**Kick-off: full-size bipedal humanoid robot for material handling**

Research groups and pilot factories want to try a two-legged robot where people now carry boxes between benches, shelves and trolleys. They can't rebuild their rooms for it, so it has to have a person's form: two legs, two arms, five-fingered hands and a head. We plan 20 robots a year.

What it has to do:
- Carry 15 kg in both hands, at any reach of the arms.
- Hold 5 kg by a handle hooked over the root of one finger.
- Walk at 0.5 m/s on level, dry indoor floors.
- Give 350 N m at each knee for short moments. The control group needs that to catch a stumble.
- Pass upright through a door opening 800 mm wide and 2,000 mm high, arms hanging.
- Weigh about 60 kg, so that two people can shift it.
- Run 1.5 hours on a charge at a mean draw of 600 W, from a 48 V supply.
- See the load in its hands and the floor ahead, and show from the front that it is on.

People will work beside it. A stop, from the robot itself or from a distance, must bring it down under control and not let it topple. For set-up it hangs from a hoist by two slings 25 mm wide, one at each shoulder.

This is a premium product, and performance comes before price. But the customers' technicians will repair it themselves, with hand tools, so worn or broken parts must come off singly.

We are a precision machine shop that also assembles its own actuators. There is no budget for moulds or dies at this volume, and our mills have three axes, so every extra side of a part costs a set-up.

The designer's answer:

**What the loads ask of the joints**

Drives, battery and frame add up to about 69 kg, so I size for that and not for 60 kg. With the load it is 84 kg.

- Knee: in a deep crouch the shin leans 40 degrees and the knee stands 246 mm before the ankle. About 70 kg rests on two knees: 70 × 9.81 × 0.246 / 2 = 84 N m each.
- Hip pitch: in a stooped lift, 15 kg hangs 500 mm and 28 kg of upper body 250 mm before the hips. That is 71 N m each.
- Hip roll: on one leg, (48 kg × 0.126 m + 18 kg × 0.252 m) × 9.81 = 104 N m.
- Ankle pitch: all the weight on one toe, 160 mm out, gives 132 N m.
- Shoulder: 7.5 kg at 548 mm is 40 N m, and the arm itself adds about 15.

**Thirty-eight axes in a person's width**

A foot needs six axes to stand in any place and attitude. An arm gets seven, because with six the elbow's place is fixed once the hand is placed. With five in each hand, one in the waist and one in the neck, that makes 38.

Roll and pitch cross in one point at the hip and again at the ankle. The hip roll drives lie behind the hips, which leaves the hip's centre to the pitch drive.

**Keeping the knees apart**

The plain choice for the knee is a motor in line with its reducer. The braked motor is 66 mm long, and the idler side must stand beyond it. With the hips 126 mm from the middle, the knees would pass each other with a few millimetres to spare. So the motor lies beside the reducer, up inside the thigh, and a belt joins them. About 50 mm then stays free between the knees.

Hip pitch, hip roll, thigh yaw and ankle roll are belted too. Waist, ankle pitch and arms have room for motors in line.

**Leg drives against their loads**

The belt gives 3:1 and a cycloidal reducer 60:1, together 180:1 at about 78 %. Ankle pitch, waist and shoulders, with their motors in line, get the same 180:1 from a two-stage reducer.

- Knee: 350 / (180 × 0.78) = 2.49 N m, and the 60 × 26 motor gives 2.5. The reducer takes 360 N m. On a 22-tooth pulley the belt pulls 237 N of its 300.
- Hip pitch: rated 100 N m and 250 peak, from a 50 × 35 motor.
- Hip roll: rated 100 and 200 peak. The 104 N m of single stance is just over the rating, but lasts only part of each step.
- Ankle pitch: 140 N m peak against 132.
- Ankle roll: 60 N m peak. That holds the full weight out to 73 mm. The outer edge of the foot is 71 mm away, the inner edge 101 mm, so the controller keeps the weight off the last 28 mm inside.
- Thigh yaw and waist turn about upright axes and lift little. They get 80 and 100 N m peak from motors with short stacks.

A cross-roller bearing locates each output. Hip pitch, knee, ankle pitch and shoulder roll also have a ball bearing on the far side, floating on a wave washer so that it doesn't fight the first.

**Arms and wrists**

Shoulder pitch and roll are rated at 70 N m against 55. With 7.5 kg the elbow needs about 27 N m of its 32, and the arm's yaw no more than that, of the same 32. Wrist deviation needs 9.5 of 11.5, and wrist pitch 6.5 of 7. Forearm roll carries only the offset of a bent wrist, about 7 N m of 10. The neck turns a 1 kg head with 5 N m. From the arm's yaw to the wrist, and in the neck, strain wave reducers of 50 and 60 mm keep the drives slim.

**Hands with no motors in the fingers**

A servo at every joint would be 20 mm wide in a finger of 18. So each digit has one servo, in the palm or the thumb's housing, and one tendon that closes all its joints. Elastic cord opens them.

The tendon winds at a radius of 3 mm. At 0.9 N m the servo pulls 300 N, which on the knuckle pulley's 7.5 mm gives 2.25 N m. A 5 kg handle 45 mm from the knuckle needs 2.2. The tendon takes a full turn round a free pulley at each joint, so it rubs on no edge.

**Bones, skins and how they are made**

With 20 robots a year and no moulds, the frame is milled and turned aluminium. Housings, thigh and shin are 6061. The hip bracket, hip fork, knee yoke and the knee's outer side, which are slimmer for their load, are 7075. Pockets have cutter radii, and most pieces are milled from two to four sides. The hip's U is three pieces, because the drive couldn't enter a closed one.

Covers with curves are PA12, sintered from powder. Flat ones are 1 mm 5052, cut by laser. Motor shafts are turned from 303 stainless.

At the knee, two 6 mm dowels 46 mm apart back up six M6 screws. If the dowels took all 350 N m, each would carry 7.6 kN. That is about 250 MPa on 5 mm of the knee's outer side. 6061 would be close to its yield there, so this side is 7075, which yields at nearly twice as much. The dowels themselves shear at about 270 MPa, so the screws' friction must still take its share.

**Power, stopping and cables**

The battery holds 48 V × 20 Ah = 960 Wh and lies low in the torso. Reducers, bearings, stators, rotors, brakes, belts, servos, computer and camera are bought.

A stop, from the button on the back or by radio, reaches a safety relay. The computer lets the robot down into a crouch, and 3 s later the relay cuts the drives whatever the computer does. Eight brakes, at knees, shoulders and elbows, then fall in. A knee brake holds 0.5 × 180 / 0.78 = 115 N m, more than the crouch's 84. Hips and ankles have none; there the drivers short the windings, which slows the joints but doesn't hold them.

One bus runs down each limb from plug to plug, with a loop of slack at each joint. It is 8 mm thick in the legs and 5 mm in the arms, down to the forearm.

**Building it and getting at it**

The pelvis gets its hip roll and waist drives first. Each leg is built from the ankle up, slid into its hip fork from the front, pinned and bolted. Waist hub, battery bay, chest frame and shoulder drives follow, then the torso covers, the arms and the head. At a joint with an idler, the driven side is bolted first and the idler side slides on after it. Face plates and covers come off with screws, and each motor driver sits under its own cap.

**Check against the brief**

- 15 kg in both hands: met on torque at full reach with the trunk upright. Stooped, with the arms stretched forward, each hip needs about 150 N m, which it gives only for moments. The controller therefore keeps each hip within its rated 100 N m, by bending the knees instead of stooping so far. In the arm the wrist pitch motor has the least margin, and its heating is to be tested.
- 5 kg on one finger: not shown, even for short holds; at 45 mm from the knuckle only 2 % is left to overcome the elastic cord. The cord's pull has to be worked out; if it takes more, the cord must be thinner or the servo's limit of 0.9 N m higher. The strength of the printed joints is to be tested. The digit's rated 1.1 N m carries it for long only within 22 mm, and the palm, whose face stands 28 mm before the knuckle, keeps most handles further out. The controller therefore times the hold and sets the load down before the servo overheats, or it could fall. How long a hold may last is to be found in a heating test. Lasting holds are missed and need a stronger servo: how long must the robot hold on?
- 0.5 m/s: to be tested. It asks about 5 rpm of a standing hip, which has 50.
- Knee, 350 N m: to be tested. On paper motor, belt and reducer reach it, but the motor has nothing to spare if the gearing passes on less than 78 %, and the knee's dowels rely on tight screws beside them. The knee's outer side, of 7075, yields at nearly twice the dowels' 250 MPa.
- Door: met, at 685 mm wide of 800 and 1,753 mm high of 2,000.
- 60 kg: missed, at about 69 kg. With the brakes asked for below it comes near 70. I see no cheap way to save 10 kg: may three people or the hoist shift it?
- 1.5 h: to be tested. On paper it is 960 / 600 = 1.6 h, which leaves only 6 % for an ageing battery. Once it has lost more, it misses the 1.5 h, so a larger pack has to be worked out. The six brakes asked for below draw 36 W while released. On top of the 600 W that would give 960 / 636 = 1.51 h, with nothing left for ageing, so the mean draw must stay within 600 W with them.
- Sight: the camera looks 40 degrees down, and its axis meets the floor about 1.9 m ahead. How near the toes it sees, and whether the load in the hands stays in the picture, is to be tested. A white light in the face shows that the robot is on.
- Controlled stop: missed. After the drives are cut, unbraked hips and ankles could let the crouching robot tip slowly. Hip pitch and both ankle axes must get power-off brakes too; these six add about 0.7 kg with their longer cans. Each motor grows by 13 mm, and room for that has to be worked out: the hip's would run into its bracket, and the ankle pitch's into the bend of its cable. Hip roll needs none: with knees and ankles held, two feet on the floor keep the hips from rolling. Arm yaw, forearm roll, wrists and fingers have no brakes either, so a load in the hands may fall when the drives are cut. The robot must set it down before that, and how it does so within the 3 s is still to be worked out.
- Slings: the openings under the shoulder hoops are about 97 mm long and up to 45 mm high within their rounded corners, so they take 25 mm. A proof lift is to be done.
- Repair with hand tools: met for covers. A motor driver also needs a soldering iron, because the motor's phases are soldered to its board. Motors are bonded to their cans and shafts and are changed whole, and a reducer comes out only after the parts bolted to its output. A broken stator therefore doesn't come off singly, which is a miss: may a whole motor count as one part? Tendons are spliced, so a hand takes longer. The iron is a hand tool too, so the phases stay soldered. Glued finger pins would come out only with their forks, so they are pressed into holes reamed to 2.95 mm. A punch drives them out, with the fingers beside them folded away. Soles, hand controllers, visor, light guide and the thighs' cable bushes are still glued on; they must get screws or clips, unless a trial shows that they come off without harm to the parts that hold them.
- Cost: not costed.

Three weak spots remain. The cycloidal reducers are lighter for their torque than catalogue units and must be built to order. The thumb meets only the first two fingers. And with the thigh swung away from upright, the controller limits how far the leg rolls inward, or the hip cap would meet the waist motor.

The model below doesn't have the six leg brakes. No robot should be released to work beside people before it has them, a proven way to set its load down in a stop, the limit on stooping and the time limit on one-finger holds.

design.py (build123d, millimetres) builds the pieces and their assembly, and ends with product, the parts list, where each made piece names the folder of its shop programs. Part 1 of 6:

FILE: design.py
"""A 38-axis electric humanoid. x is its left, y its back, z up; the right limbs mirror the left ones."""
import cmath
import math
from collections import defaultdict, namedtuple
from contextlib import contextmanager
from functools import cache

from build123d import *


# ---- Drives: reducers, frameless motors and belt stages
Gear = namedtuple("Gear", "name kind d ring pilot proud bearing length carrier spigot case_circle case_count case_screw out_circle out_count out_screw floor dowel_lengths bore race flange")
# bore, race, flange: the output bearing's steel rings. The thin inner one sits on the reducer's aluminium carrier; the outer one is that wide, and has a bolting flange of that thickness
LARGE = Gear("Leg", "cycloidal reducer 84 x 20, 60:1, 100 N m and 200 peak", 84, 62, 30, 3, 13, 20, 11, 60, 75, 8, 4, 46, 6, 6, 10, (12, 14), 54, 71, 5)
HEAVY = LARGE._replace(name="Knee", kind="cycloidal reducer 84 x 28 with discs of double width, 60:1, 130 N m and 360 peak", length=28)
ANKLE = LARGE._replace(name="Ankle", kind="cycloidal reducer 84 x 17, 60:1, 40 N m and 100 peak", length=17)  # the leg's bearing: the whole robot tilts it
TRUNK = LARGE._replace(name="Waist", kind="two-stage cycloidal reducer 84 x 17 with spur gears in its carrier, 180:1, 40 N m and 100 peak", length=17, spigot=34)  # the leg's bearing: a stooped lift tilts it with 150 N m
MEDIUM = Gear("Medium", "two-stage cycloidal reducer 70 x 17 with spur gears in its carrier, 180:1, 70 N m and 150 peak", 70, 50, 22, 3, 11, 17, 10, 34, 62, 6, 3, 36, 4, 5, 10, (10, 12), 43, 58, 4)
SMALL = Gear("Small", "flat strain wave reducer size 17, 60 x 15, 100:1, 27 N m mean and 37 peak", 60, 40, 16, 3, 9, 15, 9, 34, 52, 4, 3, 28, 4, 4, 10, (10, 10), 34, 46, 3)
LONG_SMALL = SMALL._replace(name="Arm", kind="strain wave reducer size 17, 60 x 32, 120:1, 51 N m mean and 70 peak", length=32)
WRIST = Gear("Wrist", "flat strain wave reducer size 14, 50 x 11, 100:1, 7.7 N m mean and 20 peak", 50, 32, 10, 2, 7, 11, 6, 14, 44, 4, 2.5, 22, 4, 3, 8, (8, 8), 27, 38, 3)
LONG_WRIST = WRIST._replace(name="Long wrist", kind="strain wave reducer size 14, 50 x 24, 100:1, 14 N m mean and 36 peak", length=24)
# Grams. Bearings: outer and inner ring, solid steel as drawn. Reducers: case, output and input, each as drawn, the aluminium ones with their undrawn steel pins, rollers or splines on top
BEARING_GRAMS = {LARGE: (140, 92), MEDIUM: (87, 57), SMALL: (50, 33), WRIST: (33, 17)}
REDUCER_GRAMS = {LARGE: (140, 165, 135), HEAVY: (195, 185, 260), ANKLE: (120, 160, 90), TRUNK: (110, 185, 80), MEDIUM: (85, 125, 60),
                 SMALL: (62, 54, 42), LONG_SMALL: (108, 56, 76), WRIST: (37, 26, 20), LONG_WRIST: (68, 28, 32)}
CASE_WALL, DOWEL_SLOT = 4, 0.6  # of a reducer's case between its bolts; the dowel holes of case and carrier are that much longer than wide
RATIO = {LARGE: 60, HEAVY: 60, ANKLE: 60, TRUNK: 180, MEDIUM: 180, SMALL: 100, LONG_SMALL: 120, WRIST: 100, LONG_WRIST: 100}  # no drive is rated above its reducer's mean
OUTPUT_BEARINGS = {g.d: g for g in (LARGE, MEDIUM, SMALL, WRIST)}  # reducers of one diameter share their bearing
Stage = namedtuple("Stage", "name teeth small large belt width pulley encoder tensioner")  # pulley: its width; encoder: from the housing to the output encoder
NARROW = Stage("", 20, 18.4, 56.6, 270, 9, 11.5, 16.5, (42.3, 21.8))  # the belt goes on with 0.9 of slack, and pulls 150 N at the hip roll's peak
WIDE = Stage("Wide", 22, 20.3, 62.3, 285, 15, 17.5, 22.5, (44, 19.1))  # 2.9 of slack; 240 N at the knee's peak, of the 300 N that it may work at
BELTED = {LARGE: NARROW, ANKLE: NARROW, HEAVY: WIDE}  # 3:1 ahead of the reducer. A cycloidal stage passes on 80 %, with its belt or spur gears 78 %, a strain wave 72 %
BELT_BEARING = (8, 22, 7)  # ball bearing 608, behind each small pulley
Frame = namedtuple("Frame", "name d stator air turns shaft bearing bearing_name width tie_circle tie sink stub board rim cap magnet")  # turns: room for the winding at each end
BIG = Frame("Motor", 58, 50, 29, 3, 8, 16, "688", 5, 54, 2.5, 1.5, 21, 52, 4, 10, 6)
TINY = Frame("Wrist motor", 33, 25, 13, 2, 4, 9, "684", 4, 29, 2, 1, 14, 25, 4, 6, 3)
Motor = namedtuple("Motor", "name frame room stack brake shaft longer wider bored collar", defaults=("", 0, 0, 0, 4))
# shaft: its name, if not the can's; longer: its stub, than the frame's; wider: its rotor, stator and can, than the frame's; bored: its rotor alone; collar: the length of the rotor's
SHORT = Motor("Short", BIG, 20, 12, False)  # 0.24 N m rated at 5.5 A, 0.71 peak at 16 A, to 9000 rpm
LONG = Motor("Long", BIG, 33, 25, False)  # 0.5 N m rated at 11 A, 1.5 peak at 34 A, to 9000 rpm
SHORT_STRONG = SHORT._replace(stack=14, bored=4, collar=2)  # 0.37 N m rated at 8.5 A, 1.05 peak at 24 A, to 7200 rpm
SHORT_BRAKED = SHORT_STRONG._replace(name="Elbow", room=33, brake=True)
SHORT_TALL = SHORT_STRONG._replace(name=LONG.name, room=LONG.room)  # in the tall can that stands beside the thigh
LONG_BRAKED = Motor("Braked", BIG, 46, 25, True)
HIP_LONG = Motor("Hip", BIG, 43, 35, False, longer=WIDE.pulley - NARROW.pulley)  # 0.72 N m rated at 16 A, 2.1 peak at 48 A, to 9000 rpm
ROLL_LONG = HIP_LONG._replace(shaft="Hip roll", longer=0)
KNEE_BRAKED = Motor("Knee", BIG, 46, 26, True, longer=HIP_LONG.longer, wider=10)  # 0.75 N m rated at 17 A, 2.5 peak at 57 A, to 9000 rpm
MICRO = Motor("Wrist", TINY, 28, 24, False)  # 0.1 N m rated at 1.6 A, 0.28 peak at 4.5 A, to 6000 rpm
LONG_MICRO = Motor("Long wrist", TINY, 22, 18, False, wider=7)  # 0.16 N m rated at 2.6 A, 0.31 peak at its driver's 5 A, to 6000 rpm
TIE_ANGLES = (60, 180, 300)  # the tie screws run in the can's wall, outside the stator
CAN_WAIST, FLUTE_CUTTER, RIB_ANGLE = 53, 12, 13  # between the screws' ribs the large cans are milled thin
LEAD_R, WRIST_LEAD_R, LEAD_HOLE, PHASE_ANGLES, BRAKE_LEAD_ANGLE = 23.4, 9.9, 2.5, (142, 180, 218), 120
PAD_R, PHASE_HOLE = LEAD_R - 1.5, 2.2  # where the phases are soldered into the driver
WAVE = 0.5  # the washer that preloads the rotor's bearings, as fitted
GAP_PAD, GAP_PAD_AT = (9, 34), (-11.5, 0)  # under the driver's half-bridges
BRAKE_D, BRAKE_LENGTH, BRAKE_PILOT, BRAKE_CIRCLE = 44, 12, (24, 1), 32
BOARD = 1.6
MAGNET, MAGNET_SUNK = 2.5, 1  # sunk in the shaft's end, and thinner than the bearing's bore, it runs 1.25 from the encoder chip
SHAFT_TIP = {BIG: (0.5, 0.4), TINY: (1.5, 0.2)}  # how far it stands out of the rear bearing's seat, and its chamfer
SOCKET = {BIG: (12, 22, 8.5), TINY: (6, 14, 6)}  # deep, wide, high
Plug = namedtuple("Plug", "name frame contacts long wide thick grams")  # the sizes of its hood, in which the bus is looped through
LEG_PLUG = Plug("Leg", BIG, "two power contacts 60 A and eight signal contacts, for two cables 8, a branch 4 and the encoder's lead", 20, 26, 11, 12)
ARM_PLUG = Plug("Arm", BIG, "two power contacts 60 A and eight signal contacts, for two cables 5", 16, 22, 8, 7)
WRIST_PLUG = Plug("Wrist", TINY, "five contacts 6 A, for two cables 3.5", 10, 14, 5.5, 1.5)
LATCH = (0.8, 0.4)  # a plug's two arms: thick, barb
BELT_CENTRES, BELT_BACK = 72, 1.5
ROLL_BELT, ROLL_CENTRES = 300, 87.3  # the hip roll motors stand higher, on a longer belt with 1.2 of slack
KNEE_BELT, KNEE_CENTRES = 300, 79.6  # so do the knees' wider motors, with 3.2 of slack
TENSIONER_D, TENSIONER_THROW = 16, 2.5  # its throw takes up the slack, and 1 more
ENCODER_WAY = (43.3, -12.5)  # between reducer and motor, inside the belt
ENCODER, ENCODER_NEST = (20, 3), 2  # the output encoder is round, and centred by a nest of this depth
INPUT_SHAFT, KEY, KEY_SUNK = 12, (4, 10), 2.5  # DIN 6885 key 4 x 4 x 10
BELT_ROOM = 14  # from the housing to the floor of a printed belt case
CASE_SCREWS, CASE_END, CASE_PINS = ((-6, 37), (-6, -37)), 19, ((6, 37), (6, -37))  # a third screw stands that far beyond the motor's axis
HUB, SHORT_HUB = 34, 26
PLAY, MILLED_PLAY = 0.04, 0.16  # of pilots and spigots, taken off the shaft: turned or bored, and milled
TIGHT = 0.006  # bearing journals, k5, and the seat of each motor's front bearing, N7; the other outer rings slide in H7 seats
LEAD_IN = 0.5
FLAT = 0.5
IDLER, IDLER_FLOAT, IDLER_GAP = (25, 37, 7), 1, 0.5  # ball bearing 6805; its outer ring floats on a wave washer
BEARING_LIP = (1.5, 1)  # on each reducer's case, it centres the output bearing: wide, high
PLATE, SKIN = 1, 1.8  # face plates of sheet, and printed covers
SPARE = 3.4  # spare holes, for covers and cable ties

# ---- Screws
PITCH = {2: 0.4, 2.5: 0.45, 3: 0.5, 4: 0.7, 5: 0.8, 6: 1, 16: 1.5}
CLEARANCE = {2: 2.4, 2.5: 2.9, 2.9: 3.4, 3: 3.4, 4: 4.5, 5: 5.5, 6: 6.6}
HEAD = {2: 3.8, 2.5: 4.5, 3: 5.5, 4: 7, 5: 8.5, 6: 10}
BUTTON = {3: (5.7, 1.65), 4: (7.6, 2.2), 5: (9.5, 2.75)}
COUNTERBORE = {2: 4.4, 2.5: 5, 2.9: 6.5, 3: 6.5, 4: 8, 5: 10, 6: 11}
LENGTHS = (5, 6, 8, 10, 12, 14, 16, 18, 20, 22, 25, 30, 35, 40, 45, 50, 55, 60, 65, 70, 75, 80, 90, 100)
TAPPING_LENGTHS = (6.5, 9.5, 13, 16, 19, 22, 25)
TAPPING_PILOT = 2.3
REAMED = 0.2  # left by the drill, on the diameter

# ---- Skeleton
HEIGHT = 1753
LEG_X, HIP_Z, KNEE_Z, ANKLE_Z = 126, 930, 477, 95
SHIN_IN, FOOT_IN = 5, 15  # the shin stands inside the thigh, and the foot inside the shin
WAIST_Y, TORSO_Z = 10, 1092
SHOULDER_X, SHOULDER_Y, SHOULDER_Z, ARM_SPREAD = 260, 5, 1413, 3
UPPER_ARM, FOREARM, WRIST_STEP = 245, 184, 43
HEAD_Z = 1535

# ---- Pelvis and hip, from the hip's centre
ROLL_FACE, PELVIS_FRONT, PELVIS_R = 125, 128, 47
PELVIS_RIB, PELVIS_RIBS = 3, (((20, 47), (100, -37)), ((10, -47), (95, 39)))  # crossed, from the spine to each hip's ring: the hips twist the plate with up to 350 N m
SPINE_HALF, SPINE_FRONT, SPINE_LOW, SPINE_HIGH = 32, 62, 44, 88
WAIST_FACE, WAIST_D, WAIST_TOP, WAIST_HUB_D, WAIST_FLOOR, WAIST_TONGUE = 135, 93, 126, 124, 7, 28
GUARD_BACK, GUARD_HALF, GUARD_WALL = 250, 28, 15
TURRET = ((38, 102), (31, 120))  # half width and height of the two steps that carry each hip roll motor
WAIST_LUGS, LUG_D, FLANGE_LOW = (54, (0, 180, 245, 295)), 14, 102  # radius and angles
KEEL, KEEL_Y = ((8, 16, 6), (17, 38, 20), (33, 54, 4), (33, 70, 3), (26, 73, 2), (26, SPINE_HIGH)), (-66, -51)  # the taper between the hips stands before the brackets, so that they can roll inward
FORK_D, FORK_FRONT, TAIL_END, TAIL_HALF = 80, 55, 108, 27
HIP_FRONT, HIP_BACK, HIP_HALF, HIP_MOTOR_LEAN = -68, 48, 45, 30
CHEEK_OUT, CHEEK_IN, CHEEK, CHEEK_R = 59, -61, 30, 48
BRIDGE_TOP, BRIDGE_LOW, BRIDGE_HALF, BRIDGE_FILLET = -90, -126, 55, 10
HIP_STUD = (-12, 66, 76)  # y, z and outer end; the motor lies high in the housing's front, and not before it, so that the thigh can rise 110 degrees
HIP_HOOD_R = 8  # the outer edge of the motor's hood, which nests in the bridge's fillet with the thigh raised
HIP_NOTCH = (14, 10)  # in the hood's top, for the motor's plug: wide, and how far before the motor's axis it begins
HIP_LUG = (-24, -62, 12)
HIP_DISC = (84, 12)
HIP_SHOULDER, SHOULDER_SLOPE, SHOULDER_RELIEF = -119, (52, 68), (31, 21)  # the bracket's broad inner side: its face, the radii between which it slopes back, and the radius and floor of the room for the waist's motor
SHOULDER_SWEEP = ((32, 14), (56, 4), 8)  # that room goes on round the pitch axis: radius and height over the cheek at the foot and at the top of its flank, and its lowest level

# ---- Thigh and knee, from the knee's centre
THIGH_HALF, THIGH_DEEP, THIGH_LOW, THIGH_SEAM, THIGH_HIGH, THIGH_TOP = 48, 65, 103, 184, 254, 321
YAW_HALF, THIGH_END = 46, 10
POD_EDGE, POD_HALF, POD_LOW, POD_TOP = -58, 30, 200, 321  # the cover of the thigh's yaw motor
KNEE_IN, KNEE_OUT, KNEE_HALF, KNEE_LOW, KNEE_HIGH = -26, 49, 58, -60, 52
KNEE_EAR = 35  # radius of the ear that carries the knee's motor, between the lower thigh blocks
SIDE_OUT, SIDE_IN = (52, 77, 90), (-65, -81, -97)  # boss, yoke and outer faces
SIDE_R, SIDE_IN_R, SIDE_TOE = 52, 38, (-92, 35)
DRIVEN_WALL, DRIVEN_FLOOR = 5, 4.5  # of the outer side's boss, which passes on the knee's whole torque
YOKE_TOP, YOKE_LOW, YOKE_HORN, YOKE_HALF, YOKE_END = -87, -132, -60, 45, 23
YOKE_STEP = (-34, -53, 13)  # the inner horn goes on under the belt case: its end, top and half depth
KNEE_GUARD = (84, -40, 12)  # under the housing, it closes the gap above the yoke: radius, front and rear end
YOKE_CHANNEL = (15, -14)  # half width and front end of the room for the cable, with the knee closed

# ---- Shin, ankle and foot, from the ankle's centre
SHIN_LOW, SHIN_STEP, SHIN_HALF, CALF_HALF, SHIN_DEEP = 62, 182, 41, 44, 43
ANKLE_FACE, BARREL_R, BARREL_IN, BARREL_OUT, SADDLE_HALF, SADDLE_R = 52, 39, -41, 59, 35, 60
FOOT_HALF, FOOT_CHEEK, TOE, HEEL, SOLE, FOOT_PLATE = 86, 10, -160, 85, 5, 17
ANKLE_POD = ((-10, 42), 18, 51)  # its axis from the back of the ankle's housing, radius, length
INSTEP_LOW, INSTEP_HIGH, INSTEP_WIDE = (-146, -71), (-56, -6), 104
WEDGE_WALL = 3
WEDGE_CORNER = 19  # how far its front corners are cut back, so that the toe is blunt from side to side

# ---- Torso, from the top of the waist
BAY_HALF, BAY_WALL, BAY_FRONT, BACK_Y, CHEST_Y = 112, 8, -76, 122, -112
SHELF_LOW, SHELF_MID, DECK = (0, 8), (181, 191), (258, 270)
SIDE_X, SIDE_THICK, SIDE_WEB, SIDE_WALL, SIDE_PAD = 139, 22, 2.2, 3.2, 8  # the pad carries the shoulder
SIDE_RIB, SIDE_SADDLE = 4, 44  # a wall round the pad, a saddle under it and three ribs, all as deep as the side, take the arm's moment to deck and shelf
HOOP = ((CHEST_Y, SHELF_MID[1]), (BACK_Y, SHELF_MID[1]), (BACK_Y, DECK[1], 12), (152, 290, 16), (150, 344, 30), (78, 434, 26), (0, 424, 34), (CHEST_Y, 355, 6))
HOOP_WINDOWS = (((-62, 366), (52, 366), (52, 412), (4, 405)), ((68, 272), (112, 272), (134, 292), (133, 337), (68, 416)))  # under the hoop, and behind its strut
HOOP_HOLES = ((-66, 373), (-33, 393), (2, 413), (33, 419), (60, 422), (60, 390), (101, 390), (122, 364), (142, 334), (143, 302))
SHOULDER_DRUM = (82, 100)  # round each shoulder's motor: diameter and inner end
CHEST_HALF, CHEST_LOW_HALF, CHEST_LOW, CREASE, CHEST_LEAN, CHEST_DEEP, CHEST_R = 165, 123, -4, 175, 10, 18, 9
CUT_HALF, CUT_LOW, EAR_TOP, EAR_SCREW = 118, 280, 368, (142, 338)
FLANK = ((141, 20), (182, 160), (180, 274))  # its outer side, from the front
FLANK_R, FLANK_POD = 12, (194, 104, 72, 203)  # the pod's face, length, height and middle
VENT, VENT_PITCH, VENT_FIRST = (80, 9), 22, 14
CHEST_SCREW_X = 95
BATTERY = (200, 130, 145)
NECK_HALF, NECK_DEEP, NECK_WALL, NECK_BASE_D, NECK_IN_HEAD = 33, 30, 2, 86, 50
HEAD_HALF, HEAD_WALL, FACE_R, JAW_R = 87, 2, 46, 36  # the cheeks are flat; face and crown are rounded off toward them with one radius, the jaw with another
BROW, CROWN = (-41, 123, 80), (110, 177, 48)  # circles in the side view: y, z, radius. The crown rises to a ridge at the back
CHIN, NAPE = (-83, 38, 38), (-30, 104, 94)
HEAD_SEAM = ((-82, -20), (8, 115), (64, 230))
LIGHT_Z, LIGHT, LIGHT_TILT = 155, (7, 30), 24
CAMERA_TILT, WINDOW = 40, (62, 14)  # from under the chin it sees the hands, and the floor from the toes on

# ---- Arm, from the shoulder's, the elbow's and the wrist's centres
PITCH_FACE, PITCH_R, PITCH_LOBE, STEM_HALF, SHOULDER_D = -69, 41, -34, 30, 73
YOKE_FRONT, YOKE_BACK, YOKE_CHEEK, YOKE_WIDE, YOKE_FLARE = -42, 77, 9, 47, 10.5
RING_TOP, RING_LOW, RING_R = -78, -116, 49
CUP_SEAMS, SEAM = (-22, -32), (1, 0.4)  # round the roll motor's cup: wide, deep
ARM_BARREL_D, YAW_FACE, COLLAR_D = 80, -172, 75
ELBOW_IN, ELBOW_OUT, ELBOW_HALF, ELBOW_LOW, ELBOW_HIGH, ELBOW_FACE = -36, 43, 39, -43, 45, 21
LINK_IN, LINK_OUT, LINK_END = 45, 63, -96
FOREARM_TOP, FOREARM_FACE, FOREARM_R, FOREARM_FRONT = -61, -147, 34, 39
BAND_D, BAND_LOW, BAND_WEB, WRIST_FORK, WRIST_R = 92, -186, -156, 37, 27
FORK_HALF, HAND_FACE, WRIST_SHELL = 21, 39, 22

# ---- Hand, from the wrist's pitch axis
PALM_HALF, PALM_FRONT, PALM_BACK, PALM_TOP, PALM_LOW, PALM_END = 28, -38, 50, -34, -86, -105  # the fingers' room begins at its low edge; its round ends reach further
FINGERS_Y, KNUCKLE_Z, PHALANGES, CURL = (-24, -4, 16, 36), -96, (42, 30, 27, 55), (0, 6, 22)  # the fourth phalanx is the thumb's
Joint = namedtuple("Joint", "name r arm tongue")  # half the finger's thickness, the tendon's radius on the joint's pulley, and that of the tongues
KNUCKLE, FINGER_JOINT = Joint("Knuckle", 8.5, 7.5, 5.2), Joint("Finger", 6.5, 5, 4.2)
FINGER_WIDE, TONGUES, KNOT_AT, PIN = 18, (2.1, 5.8), 16, 3  # each phalanx has two tongues, with the pulley between them
PIN_BORE = 2.95  # reamed in the printed forks: the pins are pressed in, and a punch drives them out
PULLEY_WIDE, PULLEY_GROOVE, PULLEY_FLANGE = 3.6, 2.4, 1.4  # the tendon takes one full turn round each, so that it neither lifts off nor rubs
TENDON, SHARES = 1, (1, 0.75, 0.35)
CORD, CORD_AT = 1.2, (4.4, 3.95)  # the elastic cord, of polyurethane 85 Shore A, runs out through one tongue and back through the other, and is tied a quarter shorter than its way
ANCHOR = (-3, -11)  # the tendon's spliced eye lies round a steel pin across the fingertip
DIGIT_MOTOR, DIGIT_AXIS, SPLINE = (34, 20, 23), 9, (5, 4.5, 25, 4)  # a bus servo, whose shaft stands 9 from one end; spline: outside, root, teeth, long
SPOOL_D, SPOOL_WIDE, SPOOL_FLANGE, SPOOL_BEARING, SPOOL_AT = 5, 3, (9, 0.8), (8, 12, 3.5), 6.8  # the drum's middle lies 6.8 from the servo, between two ball bearings MR128
WINCH_Z, WINCHES = -50, ((-16, -1), (6, 1), (6, -1), (-16, 1))  # x, and the way that the shaft points along y: each drum lies in its finger's plane
THUMB_AT, THUMB_TURN, THUMB_OPEN, THUMB_CURL = (-16.5, -54, -60), 150, 70, (80, 16)  # it lies closed; opened it stands out across the palm, its pad toward those of the first two fingers
THUMB_FRONT, THUMB_HALF, THUMB_TOP, THUMB_LOW, THUMB_SPOOL = -84, (17, 21), -10, -90, 26  # its housing widens from the top down, and is round below


# ================================================================ Sketches and features
X, Y, Z = Vector(1, 0, 0), Vector(0, 1, 0), Vector(0, 0, 1)
SKETCH_PLANES = {"x": (Plane.YZ, X), "y": (Plane.XZ, Y), "z": (Plane.XY, Z)}


def frame(origin, z, x):
    return Plane(origin, x_dir=x, z_dir=z).location


def point(place, *p):
    return (place * Pos(*p)).position


def direction(place, v):
    return point(place, Vector(v)) - place.position


def polar(r, angle):
    return r * math.cos(math.radians(angle)), r * math.sin(math.radians(angle))


def circle_of(d, count):
    return [polar(d / 2, (k + 0.5) * 360 / count) for k in range(count)]


def face_of(runs):
    """A face from (start, middle, end) arcs, joined by straight lines."""
    edges = []
    for (a, middle, b), following in zip(runs, runs[1:] + runs[:1]):
        if (a - b).length > 1e-6:
            edges.append(Edge.make_three_point_arc(a, middle, b))
        if (following[0] - b).length > 1e-6:
            edges.append(Edge.make_line(b, following[0]))
    face = Face(Wire(edges))
    return Sketch([face if face.normal_at().Z > 0 else -face])


def outline(*corners):
    """A polygon of (x, y) or (x, y, radius) corners."""
    spots, runs = [Vector(*c[:2]) for c in corners], []
    for k, c in enumerate(corners):
        p, r = spots[k], c[2] if len(c) > 2 else 0
        u, v = (spots[k - 1] - p).normalized(), (spots[(k + 1) % len(spots)] - p).normalized()
        half = math.acos(max(-1, u.dot(v))) / 2
        runs.append((p + u * (r / math.tan(half)), p + (u + v).normalized() * (r / math.sin(half) - r), p + v * (r / math.tan(half))) if r else (p, p, p))
    return face_of(runs)


def mirrored_outline(*corners):
    """The same, from its right half."""
    return outline(*corners, *((-c[0], *c[1:]) for c in reversed(corners) if c[0]))


def wrap(*circles):
    """The outline of a band drawn anticlockwise round (x, y, radius) circles; a negative radius is a hollow."""
    normals = [math.atan2(b[1] - a[1], b[0] - a[0]) - math.acos((a[2] - b[2]) / math.dist(a[:2], b[:2])) for a, b in zip(circles, circles[1:] + circles[:1])]
    runs = []
    for (x, y, r), before, after in zip(circles, normals[-1:] + normals, normals):
        sweep = (after - before) % math.tau if r >= 0 else -((before - after) % math.tau)
        runs.append(tuple(Vector(x + r * math.cos(before + sweep * t), y + r * math.sin(before + sweep * t)) for t in (0, 0.5, 1)))
    return face_of(runs)


def rect(x0, x1, y0, y1, r=0):
    return outline((x0, y0, r), (x1, y0, r), (x1, y1, r), (x0, y1, r))


def disc(d, x=0, y=0):
    with BuildSketch() as sketch:
        with Locations((x, y)):
            Circle(d / 2)
    return sketch.sketch


def crossings(s, other):
    """Where the lines or circles through two tracks meet."""
    s, other = sorted((s, other), key=lambda t: t[2] is not None)
    if s[2] is not None:
        gap, a, b = abs(other[2] - s[2]), abs(s[0] - s[2]), abs(other[0] - other[2])
        x = (gap ** 2 + a ** 2 - b ** 2) / (2 * gap) if gap > 1e-6 else math.inf
        return [s[2] + (other[2] - s[2]) / gap * complex(x, k * math.sqrt(a * a - x * x)) for k in (-1, 1) if abs(x) < a - 1e-7]
    way = (s[1] - s[0]) / abs(s[1] - s[0])
    if other[2] is None:
        p, q = (other[0] - s[0]) / way, (other[1] - s[0]) / way
        return [s[0] + way * (p + (q - p) * p.imag / (p.imag - q.imag))] if abs(p.imag - q.imag) > 1e-7 else []
    c, radius = (other[2] - s[0]) / way, abs(other[0] - other[2])
    return [s[0] + way * (c.real + k * math.sqrt(radius ** 2 - c.imag ** 2)) for k in (-1, 1) if abs(c.imag) < radius - 1e-7]


def blend(sketch, r):
    """Rounds a pocket's corners as a cutter of radius r does: the cutter's centre is rolled round the inside of the outline."""
    flat = lambda v: complex(v.X, v.Y)
    cross = lambda u, v: (u.conjugate() * v).imag
    sides, tracks = [], []  # each is (start, end, centre, sweep), with the pocket to its left; a line has no centre
    for face in sketch.faces():
        for edge in face.edges():
            a, b, way = flat(edge @ 0), flat(edge @ 1), flat(edge % 0.5)
            centre = flat(edge.arc_center) if edge.geom_type == GeomType.CIRCLE else None
            sweep = 0 if centre is None else math.copysign(edge.length / edge.radius, cross(flat(edge @ 0.5) - centre, way))
            left = flat(edge @ 0.5) + 0.02j * way
            sides.append((a, b, centre, sweep) if face.is_inside((left.real, left.imag, 0)) else (b, a, centre, -sweep))
    at = lambda s, t: s[0] + (s[1] - s[0]) * t if s[2] is None else s[2] + (s[0] - s[2]) * cmath.exp(1j * s[3] * t)
    inward = lambda s, t: 1j * (s[1] - s[0]) / abs(s[1] - s[0]) if s[2] is None else math.copysign(1, s[3]) * (s[2] - at(s, t)) / abs(s[0] - s[2])
    along = lambda s, p: ((p - s[0]) / (s[1] - s[0])).real if s[2] is None else (math.copysign(1, s[3]) * cmath.phase((p - s[2]) / (s[0] - s[2])) % math.tau) / abs(s[3])
    free = lambda p: all(abs(p - at(s, t)) > r - 1e-6 for s in sides for t in (0, 1, min(max(along(s, p), 0), 1)))
    for s in sides:
        if s[3] <= 0 or abs(s[0] - s[2]) > r + 1e-6:
            tracks.append((s[0] + r * inward(s, 0), s[1] + r * inward(s, 1), s[2], s[3]))
        following = min(sides, key=lambda n: abs(n[0] - s[1]))
        if (turn := cmath.phase(inward(following, 0) / inward(s, 1))) < -1e-6:
            tracks.append((s[1] + r * inward(s, 1), s[1] + r * inward(following, 0), s[1], turn))
    stretches = []
    for s in tracks:
        cuts = sorted({0, 1, *(t for other in tracks if other is not s for p in crossings(s, other) if 0 < (t := along(s, p)) < 1 and free(p))})
        stretches += [(s, a, b) for a, b in zip(cuts, cuts[1:]) if abs(at(s, (a + b) / 2) - at(s, a)) > 1e-6 and all(free(at(s, t)) for t in (a, (a + b) / 2, b))]
    wall = lambda s, t: at(s, t) - r * inward(s, t)
    loops = []
    while stretches:
        loop = [stretches.pop()]
        while following := next((n for n in stretches if abs(at(n[0], n[1]) - at(loop[-1][0], loop[-1][2])) < 1e-4), None):
            stretches.remove(following)
            s, a, b = loop[-1]
            loop[-1:] = [(s, a, following[2])] if following[0] is s and following[1] > a else [loop[-1], following]
        runs, turned = [], 0
        for (s, a, b), (n, c, _) in zip(loop, loop[1:] + loop[:1]):
            corner = cmath.phase(inward(n, c) / inward(s, b))
            turned += corner + s[3] * (b - a)
            runs += [(wall(s, a + (b - a) * t), wall(s, a + (b - a) * (t + 0.25)), wall(s, a + (b - a) * (t + 0.5))) for t in (0, 0.5) if s[2] is not None]
            runs.append((wall(s, b), at(s, b) - r * inward(s, b) * cmath.exp(0.5j * corner), wall(n, c)) if abs(corner) > 1e-4 else (wall(s, b),) * 3)
        loops.append((turned > 0, face_of([tuple(Vector(p.real, p.imag) for p in run) for run in runs])))
    pockets = Sketch() + [face for outside, face in loops if outside]
    return pockets - islands if (islands := [face for outside, face in loops if not outside]) else pockets.clean()


def filled(sketch, r):
    """Fills the inside corners of an outline with the radius r."""
    return rect(-600, 600, -600, 600) - blend(rect(-700, 700, -700, 700) - sketch, r)


def pad(axis, a, b, sketch, mode=Mode.ADD, at=Location()):
    """Extrudes a sketch along an axis from a to b. Its coordinates are the other two, in the order x, y, z."""
    plane, way = SKETCH_PLANES[axis]
    return extrude(at * Pos(way * min(a, b)) * plane.location * sketch, abs(b - a), dir=direction(at, way), mode=mode)


def pocket(axis, a, b, sketch, at=Location()):
    return pad(axis, a, b, sketch, Mode.SUBTRACT, at)


def trim(axis, sketch):
    return pad(axis, -600, 600, sketch, Mode.INTERSECT)


def spin(*corners, mode=Mode.ADD, at=Location()):
    """Revolves an outline of (radius, z) corners about z."""
    return revolve(at * Plane.XZ.location * outline(*corners), Axis(at.position, direction(at, Z)), mode=mode)


def rim(part, axis, at):
    """The outer edges of the flat faces at that coordinate."""
    way = SKETCH_PLANES[axis][1]
    return [e for f in part.faces().filter_by(Axis((0, 0, 0), way)) if abs(f.center().dot(way) - at) < 1e-4 for e in f.outer_wire().edges()]


# ---- Holes. kind: plain, tapped (drawn at the diameter of the thread), reamed, room (milled), pilot (bored) or seat (bored, with a lead-in)
Bore = namedtuple("Bore", "kind at way d depth through", defaults=(False,))


def bore_solid(hole, under=0):
    """A tap runs two pitches past a through hole, and its drill two pitches further."""
    r, depth, run_out = (hole.d - under) / 2, hole.depth, 2 * PITCH[hole.d] if hole.kind == "tapped" else 0
    depth += run_out * hole.through
    steps = [(r, 0), (r, depth)]
    if hole.kind == "seat" and not under:
        steps = [(r + LEAD_IN, 0), (r, LEAD_IN), (r, depth)]
    if hole.kind == "reamed":
        steps += [(r - REAMED / 2, depth), (r - REAMED / 2, depth + 0.5)]
    if run_out:
        steps += [(r - run_out / 4, depth), (r - run_out / 4, depth + run_out)]
    profile = Plane.XZ * outline((0, 0), *steps, (0, steps[-1][1]))
    return Plane(hole.at, z_dir=hole.way).location * Solid.revolve(profile.face(), 360, Axis.Z)


def drilled(part, *groups):
    """Cuts the holes, and returns the piece with its undrilled blank and its hole list, for the programs."""
    holes, blank = [h for group in groups for h in group], part.part
    for kind in ("room", "pilot", "seat", "plain", "reamed", "tapped"):
        if tools := [bore_solid(h) for h in holes if h.kind == kind]:
            add(tools, mode=Mode.SUBTRACT)
    piece = part.part
    piece.blank, piece.holes = blank, holes
    return piece


def handed(piece):
    """The right-hand piece of a left-hand one."""
    flip = lambda v: Vector(v.X, -v.Y, v.Z)
    with BuildPart() as part:
        add(piece.mirror(Plane.XZ))
    other = part.part
    if hasattr(piece, "holes"):
        other.blank, other.holes = piece.blank.mirror(Plane.XZ), [h._replace(at=flip(h.at), way=flip(h.way)) for h in piece.holes]
    return other


def bore(at, way, d, depth, kind="plain", through=False):
    return [Bore(kind, Vector(at), Vector(way), d, depth, through)]


class Screws(namedtuple("Screws", "size heads way grip standard bite", defaults=("ISO4762", 1.5))):
    """A pattern of screws: where their heads bear, the way they point, the thickness that they clamp, and the least thread in diameters."""

    @property
    def length(self):
        return next(n for n in (TAPPING_LENGTHS if self.standard == "TAPPING" else LENGTHS) if n >= self.grip + self.bite * self.size - 1e-6)

    @property
    def name(self):
        return {"ISO4762": "Cap screw M", "ISO7380": "Button screw M", "TAPPING": "Tapping screw "}[self.standard] + f"{self.size:g}x{self.length:g}"

    def moved(self, place):
        return self._replace(heads=[point(place, Vector(p)) for p in self.heads], way=direction(place, self.way))

    def clear(self, sunk=0):
        """Clearance holes, with a counterbore of that depth."""
        holes = [Bore("plain", Vector(p), self.way, CLEARANCE[self.size], self.grip, True) for p in self.heads]
        return holes + [Bore("plain", Vector(p) - self.way * sunk, self.way, COUNTERBORE[self.size], sunk) for p in self.heads if sunk]

    def tapped(self, through=0):
        """Their threads: blind, or through a wall of that thickness."""
        kind, d = ("plain", TAPPING_PILOT) if self.standard == "TAPPING" else ("tapped", self.size)
        return [Bore(kind, Vector(p) + self.way * self.grip, self.way, d, through or math.ceil(self.length - self.grip + 0.35 * self.size), bool(through)) for p in self.heads]


class Dowels(namedtuple("Dowels", "size spots way below above")):
    """Dowels across a joint, captive in blind holes: they stand that far below the spots in what is there, and above them in what comes next."""

    @property
    def name(self):
        return f"{self.size:g}x{self.below + self.above:g}"

    def moved(self, place):
        return self._replace(spots=[point(place, Vector(p)) for p in self.spots], way=direction(place, self.way))

    def reversed(self):
        """The same pins, put in from the other side."""
        return self._replace(way=-self.way, below=self.above, above=self.below)

    def seats(self):
        return [Bore("reamed", Vector(p), -self.way, self.size, self.below + 0.3) for p in self.spots]

    def sockets(self):
        return [Bore("reamed", Vector(p), self.way, self.size, self.above + 0.3) for p in self.spots]


def screws(size, axis, face, to, spots, standard="ISO4762", bite=1.5):
    """Screws along an axis, whose heads bear at face and whose thread starts at to."""
    plane, way = SKETCH_PLANES[axis]
    return Screws(size, [plane.from_local_coords(Vector(*p)) + way * face for p in spots], way * math.copysign(1, to - face), abs(to - face), standard, bite)


def buttons(size, axis, face, to, spots, bite=1.5):
    return screws(size, axis, face, to, spots, "ISO7380", bite)


def tappers(axis, face, to, spots):
    return screws(2.9, axis, face, to, spots, "TAPPING", 2)


def blanks(size, face, spots):
    """Button screws that close spare threads in a front face."""
    return Screws(size, [Vector(x, face, z) for x, z in spots], Y, 0, "ISO7380", 1.2)


def grid(xs, ys):
    return [(x, y) for x in xs for y in ys]


def both(v):
    return (-v, v)


# ================================================================ Standard parts
@cache
def make_screw(standard, d, length):
    with BuildPart() as part:
        if standard == "TAPPING":
            spin((0, -length), (0.3, -length), (d / 2, 2.3 - length), (d / 2, 0), (2.75, 0), (2.75, 1.4), (1.8, 2.4), (0, 2.4))
            pocket("z", 1, 3, rect(-1.4, 1.4, -0.35, 0.35) + rect(-0.35, 0.35, -1.4, 1.4))
        else:
            tip = min(0.12 * d, 0.6)
            r, high = (HEAD[d] / 2, d) if standard == "ISO4762" else (BUTTON[d][0] / 2, BUTTON[d][1])
            head = [(r, 0.9 * high), (r - 0.1 * high, high)] if standard == "ISO4762" else [(r, 0.15 * high), (0.9 * r, 0.4 * high), (0.42 * r, high)]
            spin((0, -length), (d / 2 - tip, -length), (d / 2, tip - length), (d / 2, 0), (r, 0), *head, (0, high))
            pocket("z", 0.45 * high, high, outline(*circle_of(d * (0.92 if standard == "ISO4762" else 0.7), 6)))
    return part.part


def tube(d, bore_d, z0, z1):
    with BuildPart() as part:
        pad("z", z0, z1, disc(d) - disc(bore_d) if bore_d else disc(d))
    return part.part


@cache
def make_bearing_ring(bore_d, d, width, outer):
    """The row of balls is a rib on the outer ring, in the inner ring's raceway."""
    gap, section = 0.1 * outer, (d - bore_d) / 2
    race, far = bore_d / 2 + 0.32 * section + gap, (d if outer else bore_d) / 2
    balls, low, high = race - 0.2 * section, 0.38 * width + gap, 0.62 * width - gap
    with BuildPart() as part:
        spin((far, 0), (race, 0), (race, low), (balls, low), (balls, high), (race, high), (race, width), (far, width))
    return part.part


@cache
def make_dowel(d, length):
    with BuildPart() as part:
        r, end = d / 2, 0.1 * d
        spin((0, 0), (r - end, 0), (r, end), (r, length - end), (r - end, length), (0, length))
    return part.part


@cache
def make_set_screw():
    with BuildPart() as part:
        spin((0, -4), (1.15, -4), (1.5, -3.65), (1.5, 0), (0, 0))
        pocket("z", -1.5, 0, outline(*circle_of(1.7, 6)))
    return part.part


def slot(x, y, long, wide):
    return wrap((x - (long - wide) / 2, y, wide / 2), (x + (long - wide) / 2, y, wide / 2)) if long > wide else disc(wide, x, y)


def arc_slot(r, start, end):
    """What the fluting cutter sweeps, with its centre on that radius."""
    with BuildSketch() as sketch:
        SlotArc(Edge.make_three_point_arc(*(polar(r, a) for a in (start, (start + end) / 2, end))), FLUTE_CUTTER)
    return sketch.sketch


def inner_flutes(wall, spans, floor, mouth):
    """A turned housing is milled thin from inside, between its screws."""
    for span in spans:
        pocket("z", floor, mouth, arc_slot(wall - FLUTE_CUTTER / 2, *span))


@cache
def make_grommet(d, long, span):
    """For a hole d, or a slot that is longer by span; its barrel is 0.3 too wide."""
    with BuildPart() as part:
        pad("z", 0, 1, slot(0, 0, d + span + 3, d + 3))
        pad("z", -long, 0, slot(0, 0, d + span + 0.3, d + 0.3))
        pocket("z", -long, 1, slot(0, 0, d + span - 2, d - 2))
    return part.part


def clip_eye(d):
    return d / 2 + 5, d / 2 + 1


@cache
def make_clip(d):
    """z = 0 under its screw; the cable runs along y."""
    with BuildPart() as part:
        pad("y", -4, 4, disc(d + 2, *clip_eye(d)) + rect(-4, clip_eye(d)[0], 0, 1.5) - disc(d, *clip_eye(d)))
        pocket("z", 0, 2, disc(CLEARANCE[3]))
    return part.part


def clip_screw(place):
    return buttons(3, "z", 1.5, 0, [(0, 0)]).moved(place)


def block(x, y, z, r=0):
    with BuildPart() as part:
        pad("z", 0, z, rect(-x / 2, x / 2, -y / 2, y / 2, r))
    return part.part


# ================================================================ Drives
# A drive's frame: z = 0 on the output face, the reducer below it, a belted motor toward +x.
# A motor's frame: z = 0 on the mouth of its can, the shaft toward +z, the socket toward +x.
def depth(gear):
    """From the output face to the housing's seat."""
    return gear.proud + gear.bearing + gear.length


def back(gear):
    """From the output face to the far side of the housing's floor."""
    return depth(gear) + gear.floor


def own_frame(motor):
    """Its frame, with the diameters of its own can, stator, rotor and tie screws."""
    return motor.frame._replace(**{size: getattr(motor.frame, size) + motor.wider + motor.bored * (size == "air") for size in ("d", "stator", "air", "tie_circle")})


def motor_size(motor):
    return f"{own_frame(motor).stator}x{motor.stack}"


def board_at(motor):
    return motor.room + motor.frame.width + 1 + motor.frame.rim


def motor_length(motor):
    return board_at(motor) + motor.frame.cap


def front_bearing(g, f):
    """Its name, and bore, outside and width."""
    return ("608", BELT_BEARING) if g in BELTED else (f.bearing_name, (f.shaft, f.bearing, f.width))


def staged(stage, name):
    return f"{stage.name} {name}".strip().capitalize()

class Drive(namedtuple("Drive", "gear motor place clock turn plug upright centres", defaults=(0, 0, ARM_PLUG, False, BELT_CENTRES))):
    """A drive in the frame of its limb; clock turns the motor's socket, and turn the output. The plug points outward, or stands upright on the cap."""

    @property
    def motor_place(self):
        sink = self.motor.frame.sink
        seat = frame((self.centres, 0, -depth(self.gear) - sink), -Z, X) if self.gear in BELTED else Pos(0, 0, sink - back(self.gear))
        return self.place * seat * Rot(0, 0, self.clock)

    @property
    def back_place(self):
        return self.place * Pos(0, 0, -back(self.gear))

    def moved(self, place):
        return self._replace(place=place * self.place)

    def out_screws(self, high, standard="ISO4762"):
        """Through the link, whose screws bear that far above the output face, into the reducer's carrier; they clamp the bearing's inner ring too."""
        g = self.gear
        return screws(g.out_screw, "z", high, 0, circle_of(g.out_circle, g.out_count), standard, 1.6).moved(self.place)

    def out_dowels(self, high=0):
        """Two, from the reducer's carrier; or from the end of a hub of that length."""
        g, above = self.gear, math.ceil(self.gear.out_screw - 1)
        below = (2 * g.out_screw if high else g.dowel_lengths[1]) - above
        return Dowels(g.out_screw, [(x, 0, high) for x in both(g.out_circle / 2)], Z, below, above).moved(self.place * Rot(0, 0, self.turn))

    def pilot(self, high=0, deep=2):
        """The link's recess and dowel holes for the inner ring, or for a hub of that length."""
        return bore(point(self.place, 0, 0, high - deep), direction(self.place, Z), self.gear.ring, deep, "seat") + self.out_dowels(high).sockets()

    def seats(self, either_hand=False, blind=False):
        """What a housing has for this drive: the reducer's pilot and threads, the motor's pilot, front bearing seat and threads (twice, if it serves left and right)."""
        g, f, m = self.gear, own_frame(self.motor), self.motor_place
        inward, forward, wall = direction(self.place, -Z), direction(m, Z), g.floor - f.sink
        holes = bore(point(self.place, 0, 0, -depth(g)), inward, g.spigot, g.floor if g in BELTED else 2, "seat", g in BELTED)
        _, ring, width = front_bearing(g, f)[1]
        holes += bore(point(m, 0, 0, -f.sink), forward, f.d, f.sink, "pilot") + bore(m.position, forward, ring - TIGHT, width, "seat")
        holes += bore(m.position, forward, ring - 3, wall, through=True)
        holes += [h for y in both(ENCODER_WAY[1]) if g in BELTED for h in bore(point(self.place, ENCODER_WAY[0], y, -depth(g)), inward, 3, g.floor, through=True)]
        ties = [h for turn in (0, 180)[:1 + either_hand] for h in tie_screws(self.motor).moved(m * Rot(0, 0, turn)).tapped(wall)]
        tensioners = [h for y in both(1) if g in BELTED for h in flipped(tensioner_screw(BELTED[g]), y).moved(self.back_place).tapped()]
        return holes + case_screws(g).moved(self.place).tapped(0 if blind else g.floor) + case_dowels(g).moved(self.place).seats() + ties + tensioners

    def case_screws(self, high):
        return belt_case_screws(high, self.centres).moved(self.back_place)

    def case_pins(self):
        """They centre a printed belt case, and so its encoder."""
        return Dowels(3, [(x, y, 0) for x, y in CASE_PINS], -Z, 5, 5).moved(self.back_place)

    def case_holes(self):
        return self.case_screws(BELT_ROOM + 2).tapped(self.gear.floor) + self.case_pins().seats()

    def encoder_nest(self):
        """In the floor of a milled belt case."""
        floor = ENCODER_NEST - BELTED[self.gear].encoder - ENCODER[1]
        return bore(point(self.back_place, 0, 0, floor), direction(self.place, -Z), ENCODER[0], ENCODER_NEST, "pilot")


def belt_case_screws(high, centres):
    return screws(3, "z", -high, 0, [*CASE_SCREWS, (centres + CASE_END, 0)])


def case_screws(g):
    return screws(g.case_screw, "z", g.flange - g.proud - g.bearing, -depth(g), circle_of(g.case_circle, g.case_count))


def case_dowels(g):
    half, first = g.dowel_lengths[0] / 2, 90 if g.case_count == 4 else 0
    return Dowels(g.case_screw, [(*polar(g.case_circle / 2, first + a), -depth(g)) for a in (0, 180)], Z, half, half)


def tensioner_screw(stage):
    return screws(3, "z", -stage.pulley - 2, 0, [(stage.tensioner[0] + TENSIONER_THROW, stage.tensioner[1])])


def tie_screws(motor):
    f = own_frame(motor)
    return screws(f.tie, "z", -board_at(motor), 0, [polar(f.tie_circle / 2, a) for a in TIE_ANGLES], bite=1.5)


def clocking_screws(motor):
    """On a wider can the tie screws stand clear of the large driver, and the heads of these lie in its notches."""
    return Screws(motor.frame.tie, tie_screws(motor._replace(wider=0)).heads, Z, 0)


def cap_screws(f):
    """z = 0 on the can's rim, and z points away from the can."""
    return screws(2, "z", f.cap - 2.5, 0, grid((0,), both(f.tie_circle / 2)))


def rim_place(motor):
    return frame((0, 0, -board_at(motor)), -Z, X)


def brake_screws():
    """z = 0 on the can's floor."""
    return screws(2.5, "z", -3.3, 0, grid((0,), both(BRAKE_CIRCLE / 2)))


def d_shape(d):
    return disc(d) & rect(-d, d / 2 - FLAT, -d, d)


def out_thread(g):
    return 2 * g.out_screw + 3


def shaft_of(g):
    return (TINY if g.d == WRIST.d else BIG).shaft


@cache
def make_output_outer(g):
    with BuildPart() as part:
        top, r = -g.proud, g.ring / 2
        lip, low = r + 0.1 + BEARING_LIP[0], top - g.bearing
        spin((r + 0.1, low + BEARING_LIP[1] + 0.2), (lip, low + BEARING_LIP[1] + 0.2), (lip, low), (g.d / 2, low), (g.d / 2, low + g.flange), (g.race / 2, low + g.flange), (g.race / 2, top),
             (r + 1.5, top), (r + 1.5, top - 2.5), (r + 0.1, top - 2.5))
        return drilled(part, case_screws(g).clear(), *(bore(p, Z, HEAD[g.case_screw] + 0.3, g.bearing) for p in case_screws(g).heads))


@cache
def make_output_inner(g):
    with BuildPart() as part:
        r, low = (g.ring - PLAY) / 2, -g.proud - g.bearing
        spin((g.bore / 2, low), (r, low), (r, -LEAD_IN), (r - LEAD_IN, 0), (g.bore / 2, 0))
    return part.part


@cache
def make_seal(g):
    """The bearing's own; its lip is drawn into the inner ring."""
    return tube(g.ring + 3, g.ring - 0.5, -g.proud - 2.5, -g.proud)


def dowel_slots(pins, low, high):
    """Radial, so that the dowels pass the torque and leave the centring to the spigot."""
    for x, y, _ in pins.spots:
        pocket("z", low, high, Pos(x, y) * Rot(0, 0, math.degrees(math.atan2(y, x))) * slot(0, 0, pins.size + DOWEL_SLOT, pins.size))


@cache
def make_reducer_case(g):
    with BuildPart() as part:
        seat, r, hole = -depth(g), (g.spigot - PLAY) / 2, INPUT_SHAFT / 2 + 0.1 if g in BELTED else shaft_of(g) / 2 + 1
        top, inside = seat + g.length, g.ring / 2 + 0.1
        lip = inside + BEARING_LIP[0] - 0.005
        spin((hole, seat - 1.8), (r, seat - 1.8), (r, seat), (g.d / 2, seat), (g.d / 2, top), (lip, top), (lip, top + BEARING_LIP[1] - 0.3), (lip - 0.3, top + BEARING_LIP[1]),
             (inside, top + BEARING_LIP[1]), (inside, seat + 1), (hole, seat + 1))
        pins, rib = case_dowels(g), g.case_screw + 4
        ribs = [wrap((p.X, p.Y, rib / 2), (1.3 * p.X, 1.3 * p.Y, rib / 2)) for p in case_screws(g).heads + [Vector(p) for p in pins.spots]]
        pocket("z", seat + 2, top - 2, disc(g.d + 2) - disc(2 * (inside + CASE_WALL)) - ribs)
        dowel_slots(pins, seat, seat + pins.above + 0.3)
        return drilled(part, case_screws(g).clear())


@cache
def make_reducer_output(g):
    with BuildPart() as part:
        top = -g.proud - g.bearing
        pad("z", top - g.carrier, top, disc(g.ring - PLAY))
        pad("z", top, 0, disc(g.bore - PLAY / 2))
        pocket("z", top - g.carrier + 4 if g in BELTED else top + 2, 0, disc(g.pilot))
        if g in BELTED:  # a stem carries the output encoder's magnet through the hollow input
            pad("z", -back(g) - BELTED[g].encoder + MAGNET + 1, top - g.carrier, disc(4))
        else:
            pocket("z", top - g.carrier, top, disc(shaft_of(g) + 5.2))
        drive = Drive(g, None, Location())
        dowel_slots(drive.out_dowels(), -drive.out_dowels().below - 0.3, 0)
        return drilled(part, drive.out_screws(1).tapped(out_thread(g)))


def key_outline():
    return Rot(0, 0, 90) * slot(0, 0, KEY[1], KEY[0])


@cache
def make_key():
    """It lies in its shaft, which runs along z, opposite the set screw."""
    with BuildPart() as part:
        pad("x", KEY_SUNK - INPUT_SHAFT / 2 - KEY[0], KEY_SUNK - INPUT_SHAFT / 2, key_outline())
    return part.part


@cache
def make_reducer_input(g):
    with BuildPart() as part:
        low, high = 1.2 - depth(g), -g.proud - g.bearing - g.carrier - 0.2
        pad("z", low, high, disc(g.ring - 4))
        if "cycloidal" in g.kind:  # the discs' holes for the carrier's rollers
            pocket("z", low, high, Sketch() + [disc(g.ring / 5, *p) for p in circle_of(0.6 * g.ring, 6)])
        elif high - low > g.carrier + 1:  # the cup behind the wave generator
            pocket("z", low + g.carrier - 2, high, disc(g.ring - 5) - disc(shaft_of(g) + 5))
        if g in BELTED:
            pad("z", -back(g) - 1, low, disc(INPUT_SHAFT))
            pad("z", -back(g) - 1 - BELTED[g].pulley, -back(g) - 1, d_shape(INPUT_SHAFT - PLAY))
            pocket("z", -100, 0, disc(5))
            pocket("x", -INPUT_SHAFT, KEY_SUNK - INPUT_SHAFT / 2, key_outline(), Pos(0, 0, -back(g) - 1 - BELTED[g].pulley / 2))
        else:
            pad("z", high, high + g.carrier - 1, disc(shaft_of(g) + 5))
            pocket("z", -100, 0, d_shape(shaft_of(g) + PLAY))
    return part.part


def phase_spots(f):
    return [polar(LEAD_R, a) for a in PHASE_ANGLES] if f is BIG else [polar(WRIST_LEAD_R, 180)]


def can_profile(motor):
    f, room, top = own_frame(motor), -motor.room, -board_at(motor)
    r, seat, hole, wall = (f.d - PLAY) / 2, f.bearing / 2, f.bearing / 2 - 1.5, room - f.width - 1
    floor = room - BRAKE_PILOT[1] * motor.brake
    pilot = [(BRAKE_PILOT[0] / 2, floor), (BRAKE_PILOT[0] / 2, room)] * motor.brake
    return [(f.stator / 2 + 0.3, 0), (r - 0.3, 0), (r, -0.3), (r, top), (f.board / 2 - 1.2, top), (f.board / 2 - 1.2, wall), (hole, wall), (hole, room - f.width),
            (seat, room - f.width), (seat, floor - 0.3), (seat + 0.3, floor), *pilot, (f.stator / 2, room), (f.stator / 2, -0.3)]


def flute(motor, rib):
    """From the rib at that angle to the next."""
    return arc_slot((CAN_WAIST + motor.wider + FLUTE_CUTTER) / 2, rib + RIB_ANGLE, rib + 120 - RIB_ANGLE)


@cache
def make_motor_can(motor):
    f, floor = motor.frame, Pos(0, 0, -motor.room)
    with BuildPart() as part:
        spin(*can_profile(motor))
        for rib in TIE_ANGLES * (f is BIG):
            pocket("z", -motor.room, 0, flute(motor, rib))
        spots = phase_spots(f) + [polar(LEAD_R, way * BRAKE_LEAD_ANGLE) for way in both(1) if f is BIG]
        leads = [bore((*p, -board_at(motor)), Z, LEAD_HOLE, f.width + f.rim + 2, through=True) for p in spots]
        brake = brake_screws().moved(floor).clear(f.width + 1 - brake_screws().grip) * motor.brake
        clocking = clocking_screws(motor).tapped() if motor.wider and f is BIG else []
        return drilled(part, tie_screws(motor).clear(), cap_screws(f).moved(rim_place(motor)).tapped(), brake, clocking, *leads)


def shaft_end(motor):
    return -motor.room - motor.frame.width - SHAFT_TIP[motor.frame][0]


def stub(motor):
    return motor.frame.stub + motor.longer


def shaft_profile(motor):
    f, end, tip = motor.frame, shaft_end(motor), SHAFT_TIP[motor.frame][1]
    r, shoulder = (f.shaft + TIGHT) / 2, WAVE - motor.room
    body, recess = f.shaft / 2 + 1, (f.magnet + 0.1) / 2
    return [(0, stub(motor)), (r - 0.4, stub(motor)), (r, stub(motor) - 0.4), (r, 0), (body - 0.3, 0), (body, -0.3), (body, shoulder + 0.3), (body - 0.3, shoulder), (r, shoulder),
            (r, end + tip), (r - tip, end), (recess, end), (recess, end + MAGNET_SUNK), (0, end + MAGNET_SUNK)]


def shaft_flats(motor):
    """For the pulley or reducer, and for the brake's disc: the height over the axis, the shoulder, and the open end."""
    f = motor.frame
    return [(f.shaft / 2 - FLAT, f.width + 2.5, stub(motor))] + [(f.shaft / 2 + 1 - FLAT, BRAKE_LENGTH + 0.5 - motor.room, WAVE - motor.room)] * motor.brake


@cache
def make_motor_shaft(motor):
    f = motor.frame
    with BuildPart() as part:
        spin(*shaft_profile(motor))
        for high, shoulder, end in shaft_flats(motor):
            pocket("z", shoulder, end, rect(high, f.shaft, -f.shaft, f.shaft))
    return part.part


@cache
def make_stator(motor):
    f, stack = own_frame(motor), motor.stack
    with BuildPart() as part:
        pad("z", -f.turns - stack, -f.turns, disc(f.stator - PLAY) - disc(f.air + 1))
        pad("z", -2 * f.turns - stack + 0.5, -0.5, disc(f.stator - 2 * f.turns) - disc(f.air + 2))
    return part.part


@cache
def make_rotor(motor):
    """The large one has a balancing collar, which also shields the rear bearing."""
    f, stack = own_frame(motor), motor.stack
    r, end = (f.shaft + 2 + PLAY) / 2, -f.turns - stack
    collar = [(f.bearing / 2, end), (f.bearing / 2, end - motor.collar), (r, end - motor.collar)] if motor.frame is BIG else [(r, end)]
    with BuildPart() as part:
        spin((r, -f.turns), (f.air / 2, -f.turns), (f.air / 2, end), *collar)
    return part.part


@cache
def make_brake_body():
    spigot, low = (BRAKE_PILOT[0] - PLAY) / 2, 0.2 - BRAKE_PILOT[1]
    with BuildPart() as part:
        spin((9, low), (spigot, low), (spigot, 0), (BRAKE_D / 2, 0), (BRAKE_D / 2, BRAKE_LENGTH), (7.2, BRAKE_LENGTH), (7.2, 10.4), (19, 10.4), (19, 8), (9, 8), (9, 3.5), (6.5, 3.5), (6.5, 1), (9, 1))
        pocket("z", 0, 6, Sketch() + [disc(brake_screws().size, p.X, p.Y) for p in brake_screws().heads])
    return part.part


@cache
def make_brake_disc():
    """It floats on the shaft's flat."""
    with BuildPart() as part:
        spin((0, 4), (7, 4), (7, 8.2), (18.5, 8.2), (18.5, 10.2), (7, 10.2), (7, BRAKE_LENGTH), (0, BRAKE_LENGTH))
        pocket("z", 0, BRAKE_LENGTH, d_shape(BIG.shaft + 2 + PLAY))
    return part.part


@cache
def make_driver(f):
    """Its notches clock it."""
    with BuildPart() as part:
        pad("z", 0, BOARD, disc(f.board))
        for angle in TIE_ANGLES:
            pocket("z", 0, BOARD, disc(HEAD[f.tie] + 0.8, *polar(f.tie_circle / 2, angle)))
        for p in cap_screws(f).heads * (f is BIG):
            pocket("z", 0, BOARD, disc(3, p.X, p.Y))
        return drilled(part, *(bore((*polar(PAD_R, a), 0), Z, PHASE_HOLE, BOARD, through=True) for a in PHASE_ANGLES if f is BIG))


def socket_x(f):
    return f.board / 2 - 2 - SOCKET[f][0] / 2


def plug_nose(f):
    """Long, half its width, half its thickness."""
    deep, wide, high = SOCKET[f]
    return min(deep, high) - 1.5, wide / 2 - 2, high / 2 - 1.5


def socket_mouth(f, upright):
    """A plug's frame on its socket: z the way that it pulls out, y across."""
    deep, _, high = SOCKET[f]
    return Pos(0, 0, high) if upright else frame((deep / 2, 0, high / 2), X, Z)


@cache
def make_socket(f, upright):
    """Its shroud has a key, and a window for each of the plug's latches."""
    (deep, wide, high), (long, half, thin), mouth = SOCKET[f], plug_nose(f), socket_mouth(f, upright)
    with BuildPart() as part:
        pad("z", 0, high, rect(-deep / 2, deep / 2, -wide / 2, wide / 2, deep / 8))
        pocket("z", -long - 0.1, 0, rect(-thin - 0.1, thin + 0.1, -half - 0.1, half + 0.1) - rect(thin - 0.6, thin + 1, -0.5, 0.5), mouth)
        pocket("z", -long - 0.1, 1.6 - long, rect(-thin - 0.1, thin + 0.1, -wide, wide), mouth)
    return part.part


def hood(plug):
    """Its two faces, across its thickness."""
    low = 0.25 - SOCKET[plug.frame][2] / 2
    return low, low + plug.thick


@cache
def make_plug(plug):
    """z = 0 on the socket's mouth. The far end of the hood clamps the cables."""
    (long, half, thin), (arm, barb) = plug_nose(plug.frame), LATCH
    with BuildPart() as part:
        pad("z", 0, plug.long, rect(*hood(plug), -plug.wide / 2, plug.wide / 2, 1.5))
        pad("z", -long, 0, rect(-thin, thin, arm + 0.6 - half, half - arm - 0.6) - rect(thin - 0.7, thin + 1, -0.6, 0.6))
        for side in both(1):
            pad("x", -thin, thin, outline(*((side * y, z) for y, z in ((half - arm, 0), (half - arm, -long), (half, -long), (half + 0.1 + barb, 1.5 - long), (half, 1.5 - long), (half, 0)))))
    return part.part


@cache
def make_motor_cap(f):
    """z = 0 on the can's rim; its ledge clamps the driver board."""
    r, seat, (deep, wide, _) = f.d / 2, f.board / 2, SOCKET[f]
    with BuildPart() as part:
        spin((seat + 0.1, 0.2), (r, 0.2), (r, f.cap, 1.2), (0, f.cap), (0, f.cap - 1.4), (seat - 1.2, f.cap - 1.4), (seat - 1.2, BOARD), (seat + 0.1, BOARD))
        for angle in TIE_ANGLES:
            pocket("z", 0, f.tie + 0.5, Rot(0, 0, angle) * slot(f.tie_circle / 2 + 3, 0, HEAD[f.tie] + 6.6, HEAD[f.tie] + 0.6))
        for p in cap_screws(f).heads:
            pad("z", BOARD, f.cap - 1, disc(HEAD[2] + 3, p.X, p.Y) & disc(f.d - 3))
            pocket("z", 0, f.cap, disc(CLEARANCE[2], p.X, p.Y))
            pocket("z", p.Z, f.cap, Rot(0, 0, 90) * slot(p.Y + math.copysign(3, p.Y), 0, COUNTERBORE[2] + 6, COUNTERBORE[2]))
        widest = max(plug.wide for plug in (LEG_PLUG, WRIST_PLUG) if plug.frame is f)
        pocket("z", BOARD, f.cap, rect(socket_x(f) - deep / 2 - 0.5, f.d, -wide / 2 - 0.5, wide / 2 + 0.5, 0.5) + rect(socket_x(f) + deep / 2 - 0.5, f.d, -widest / 2 - 0.5, widest / 2 + 0.5))
    return part.part


def pulley_screw(stage, small):
    """The height of the set screw."""
    return stage.pulley / 2 if small else 3.5
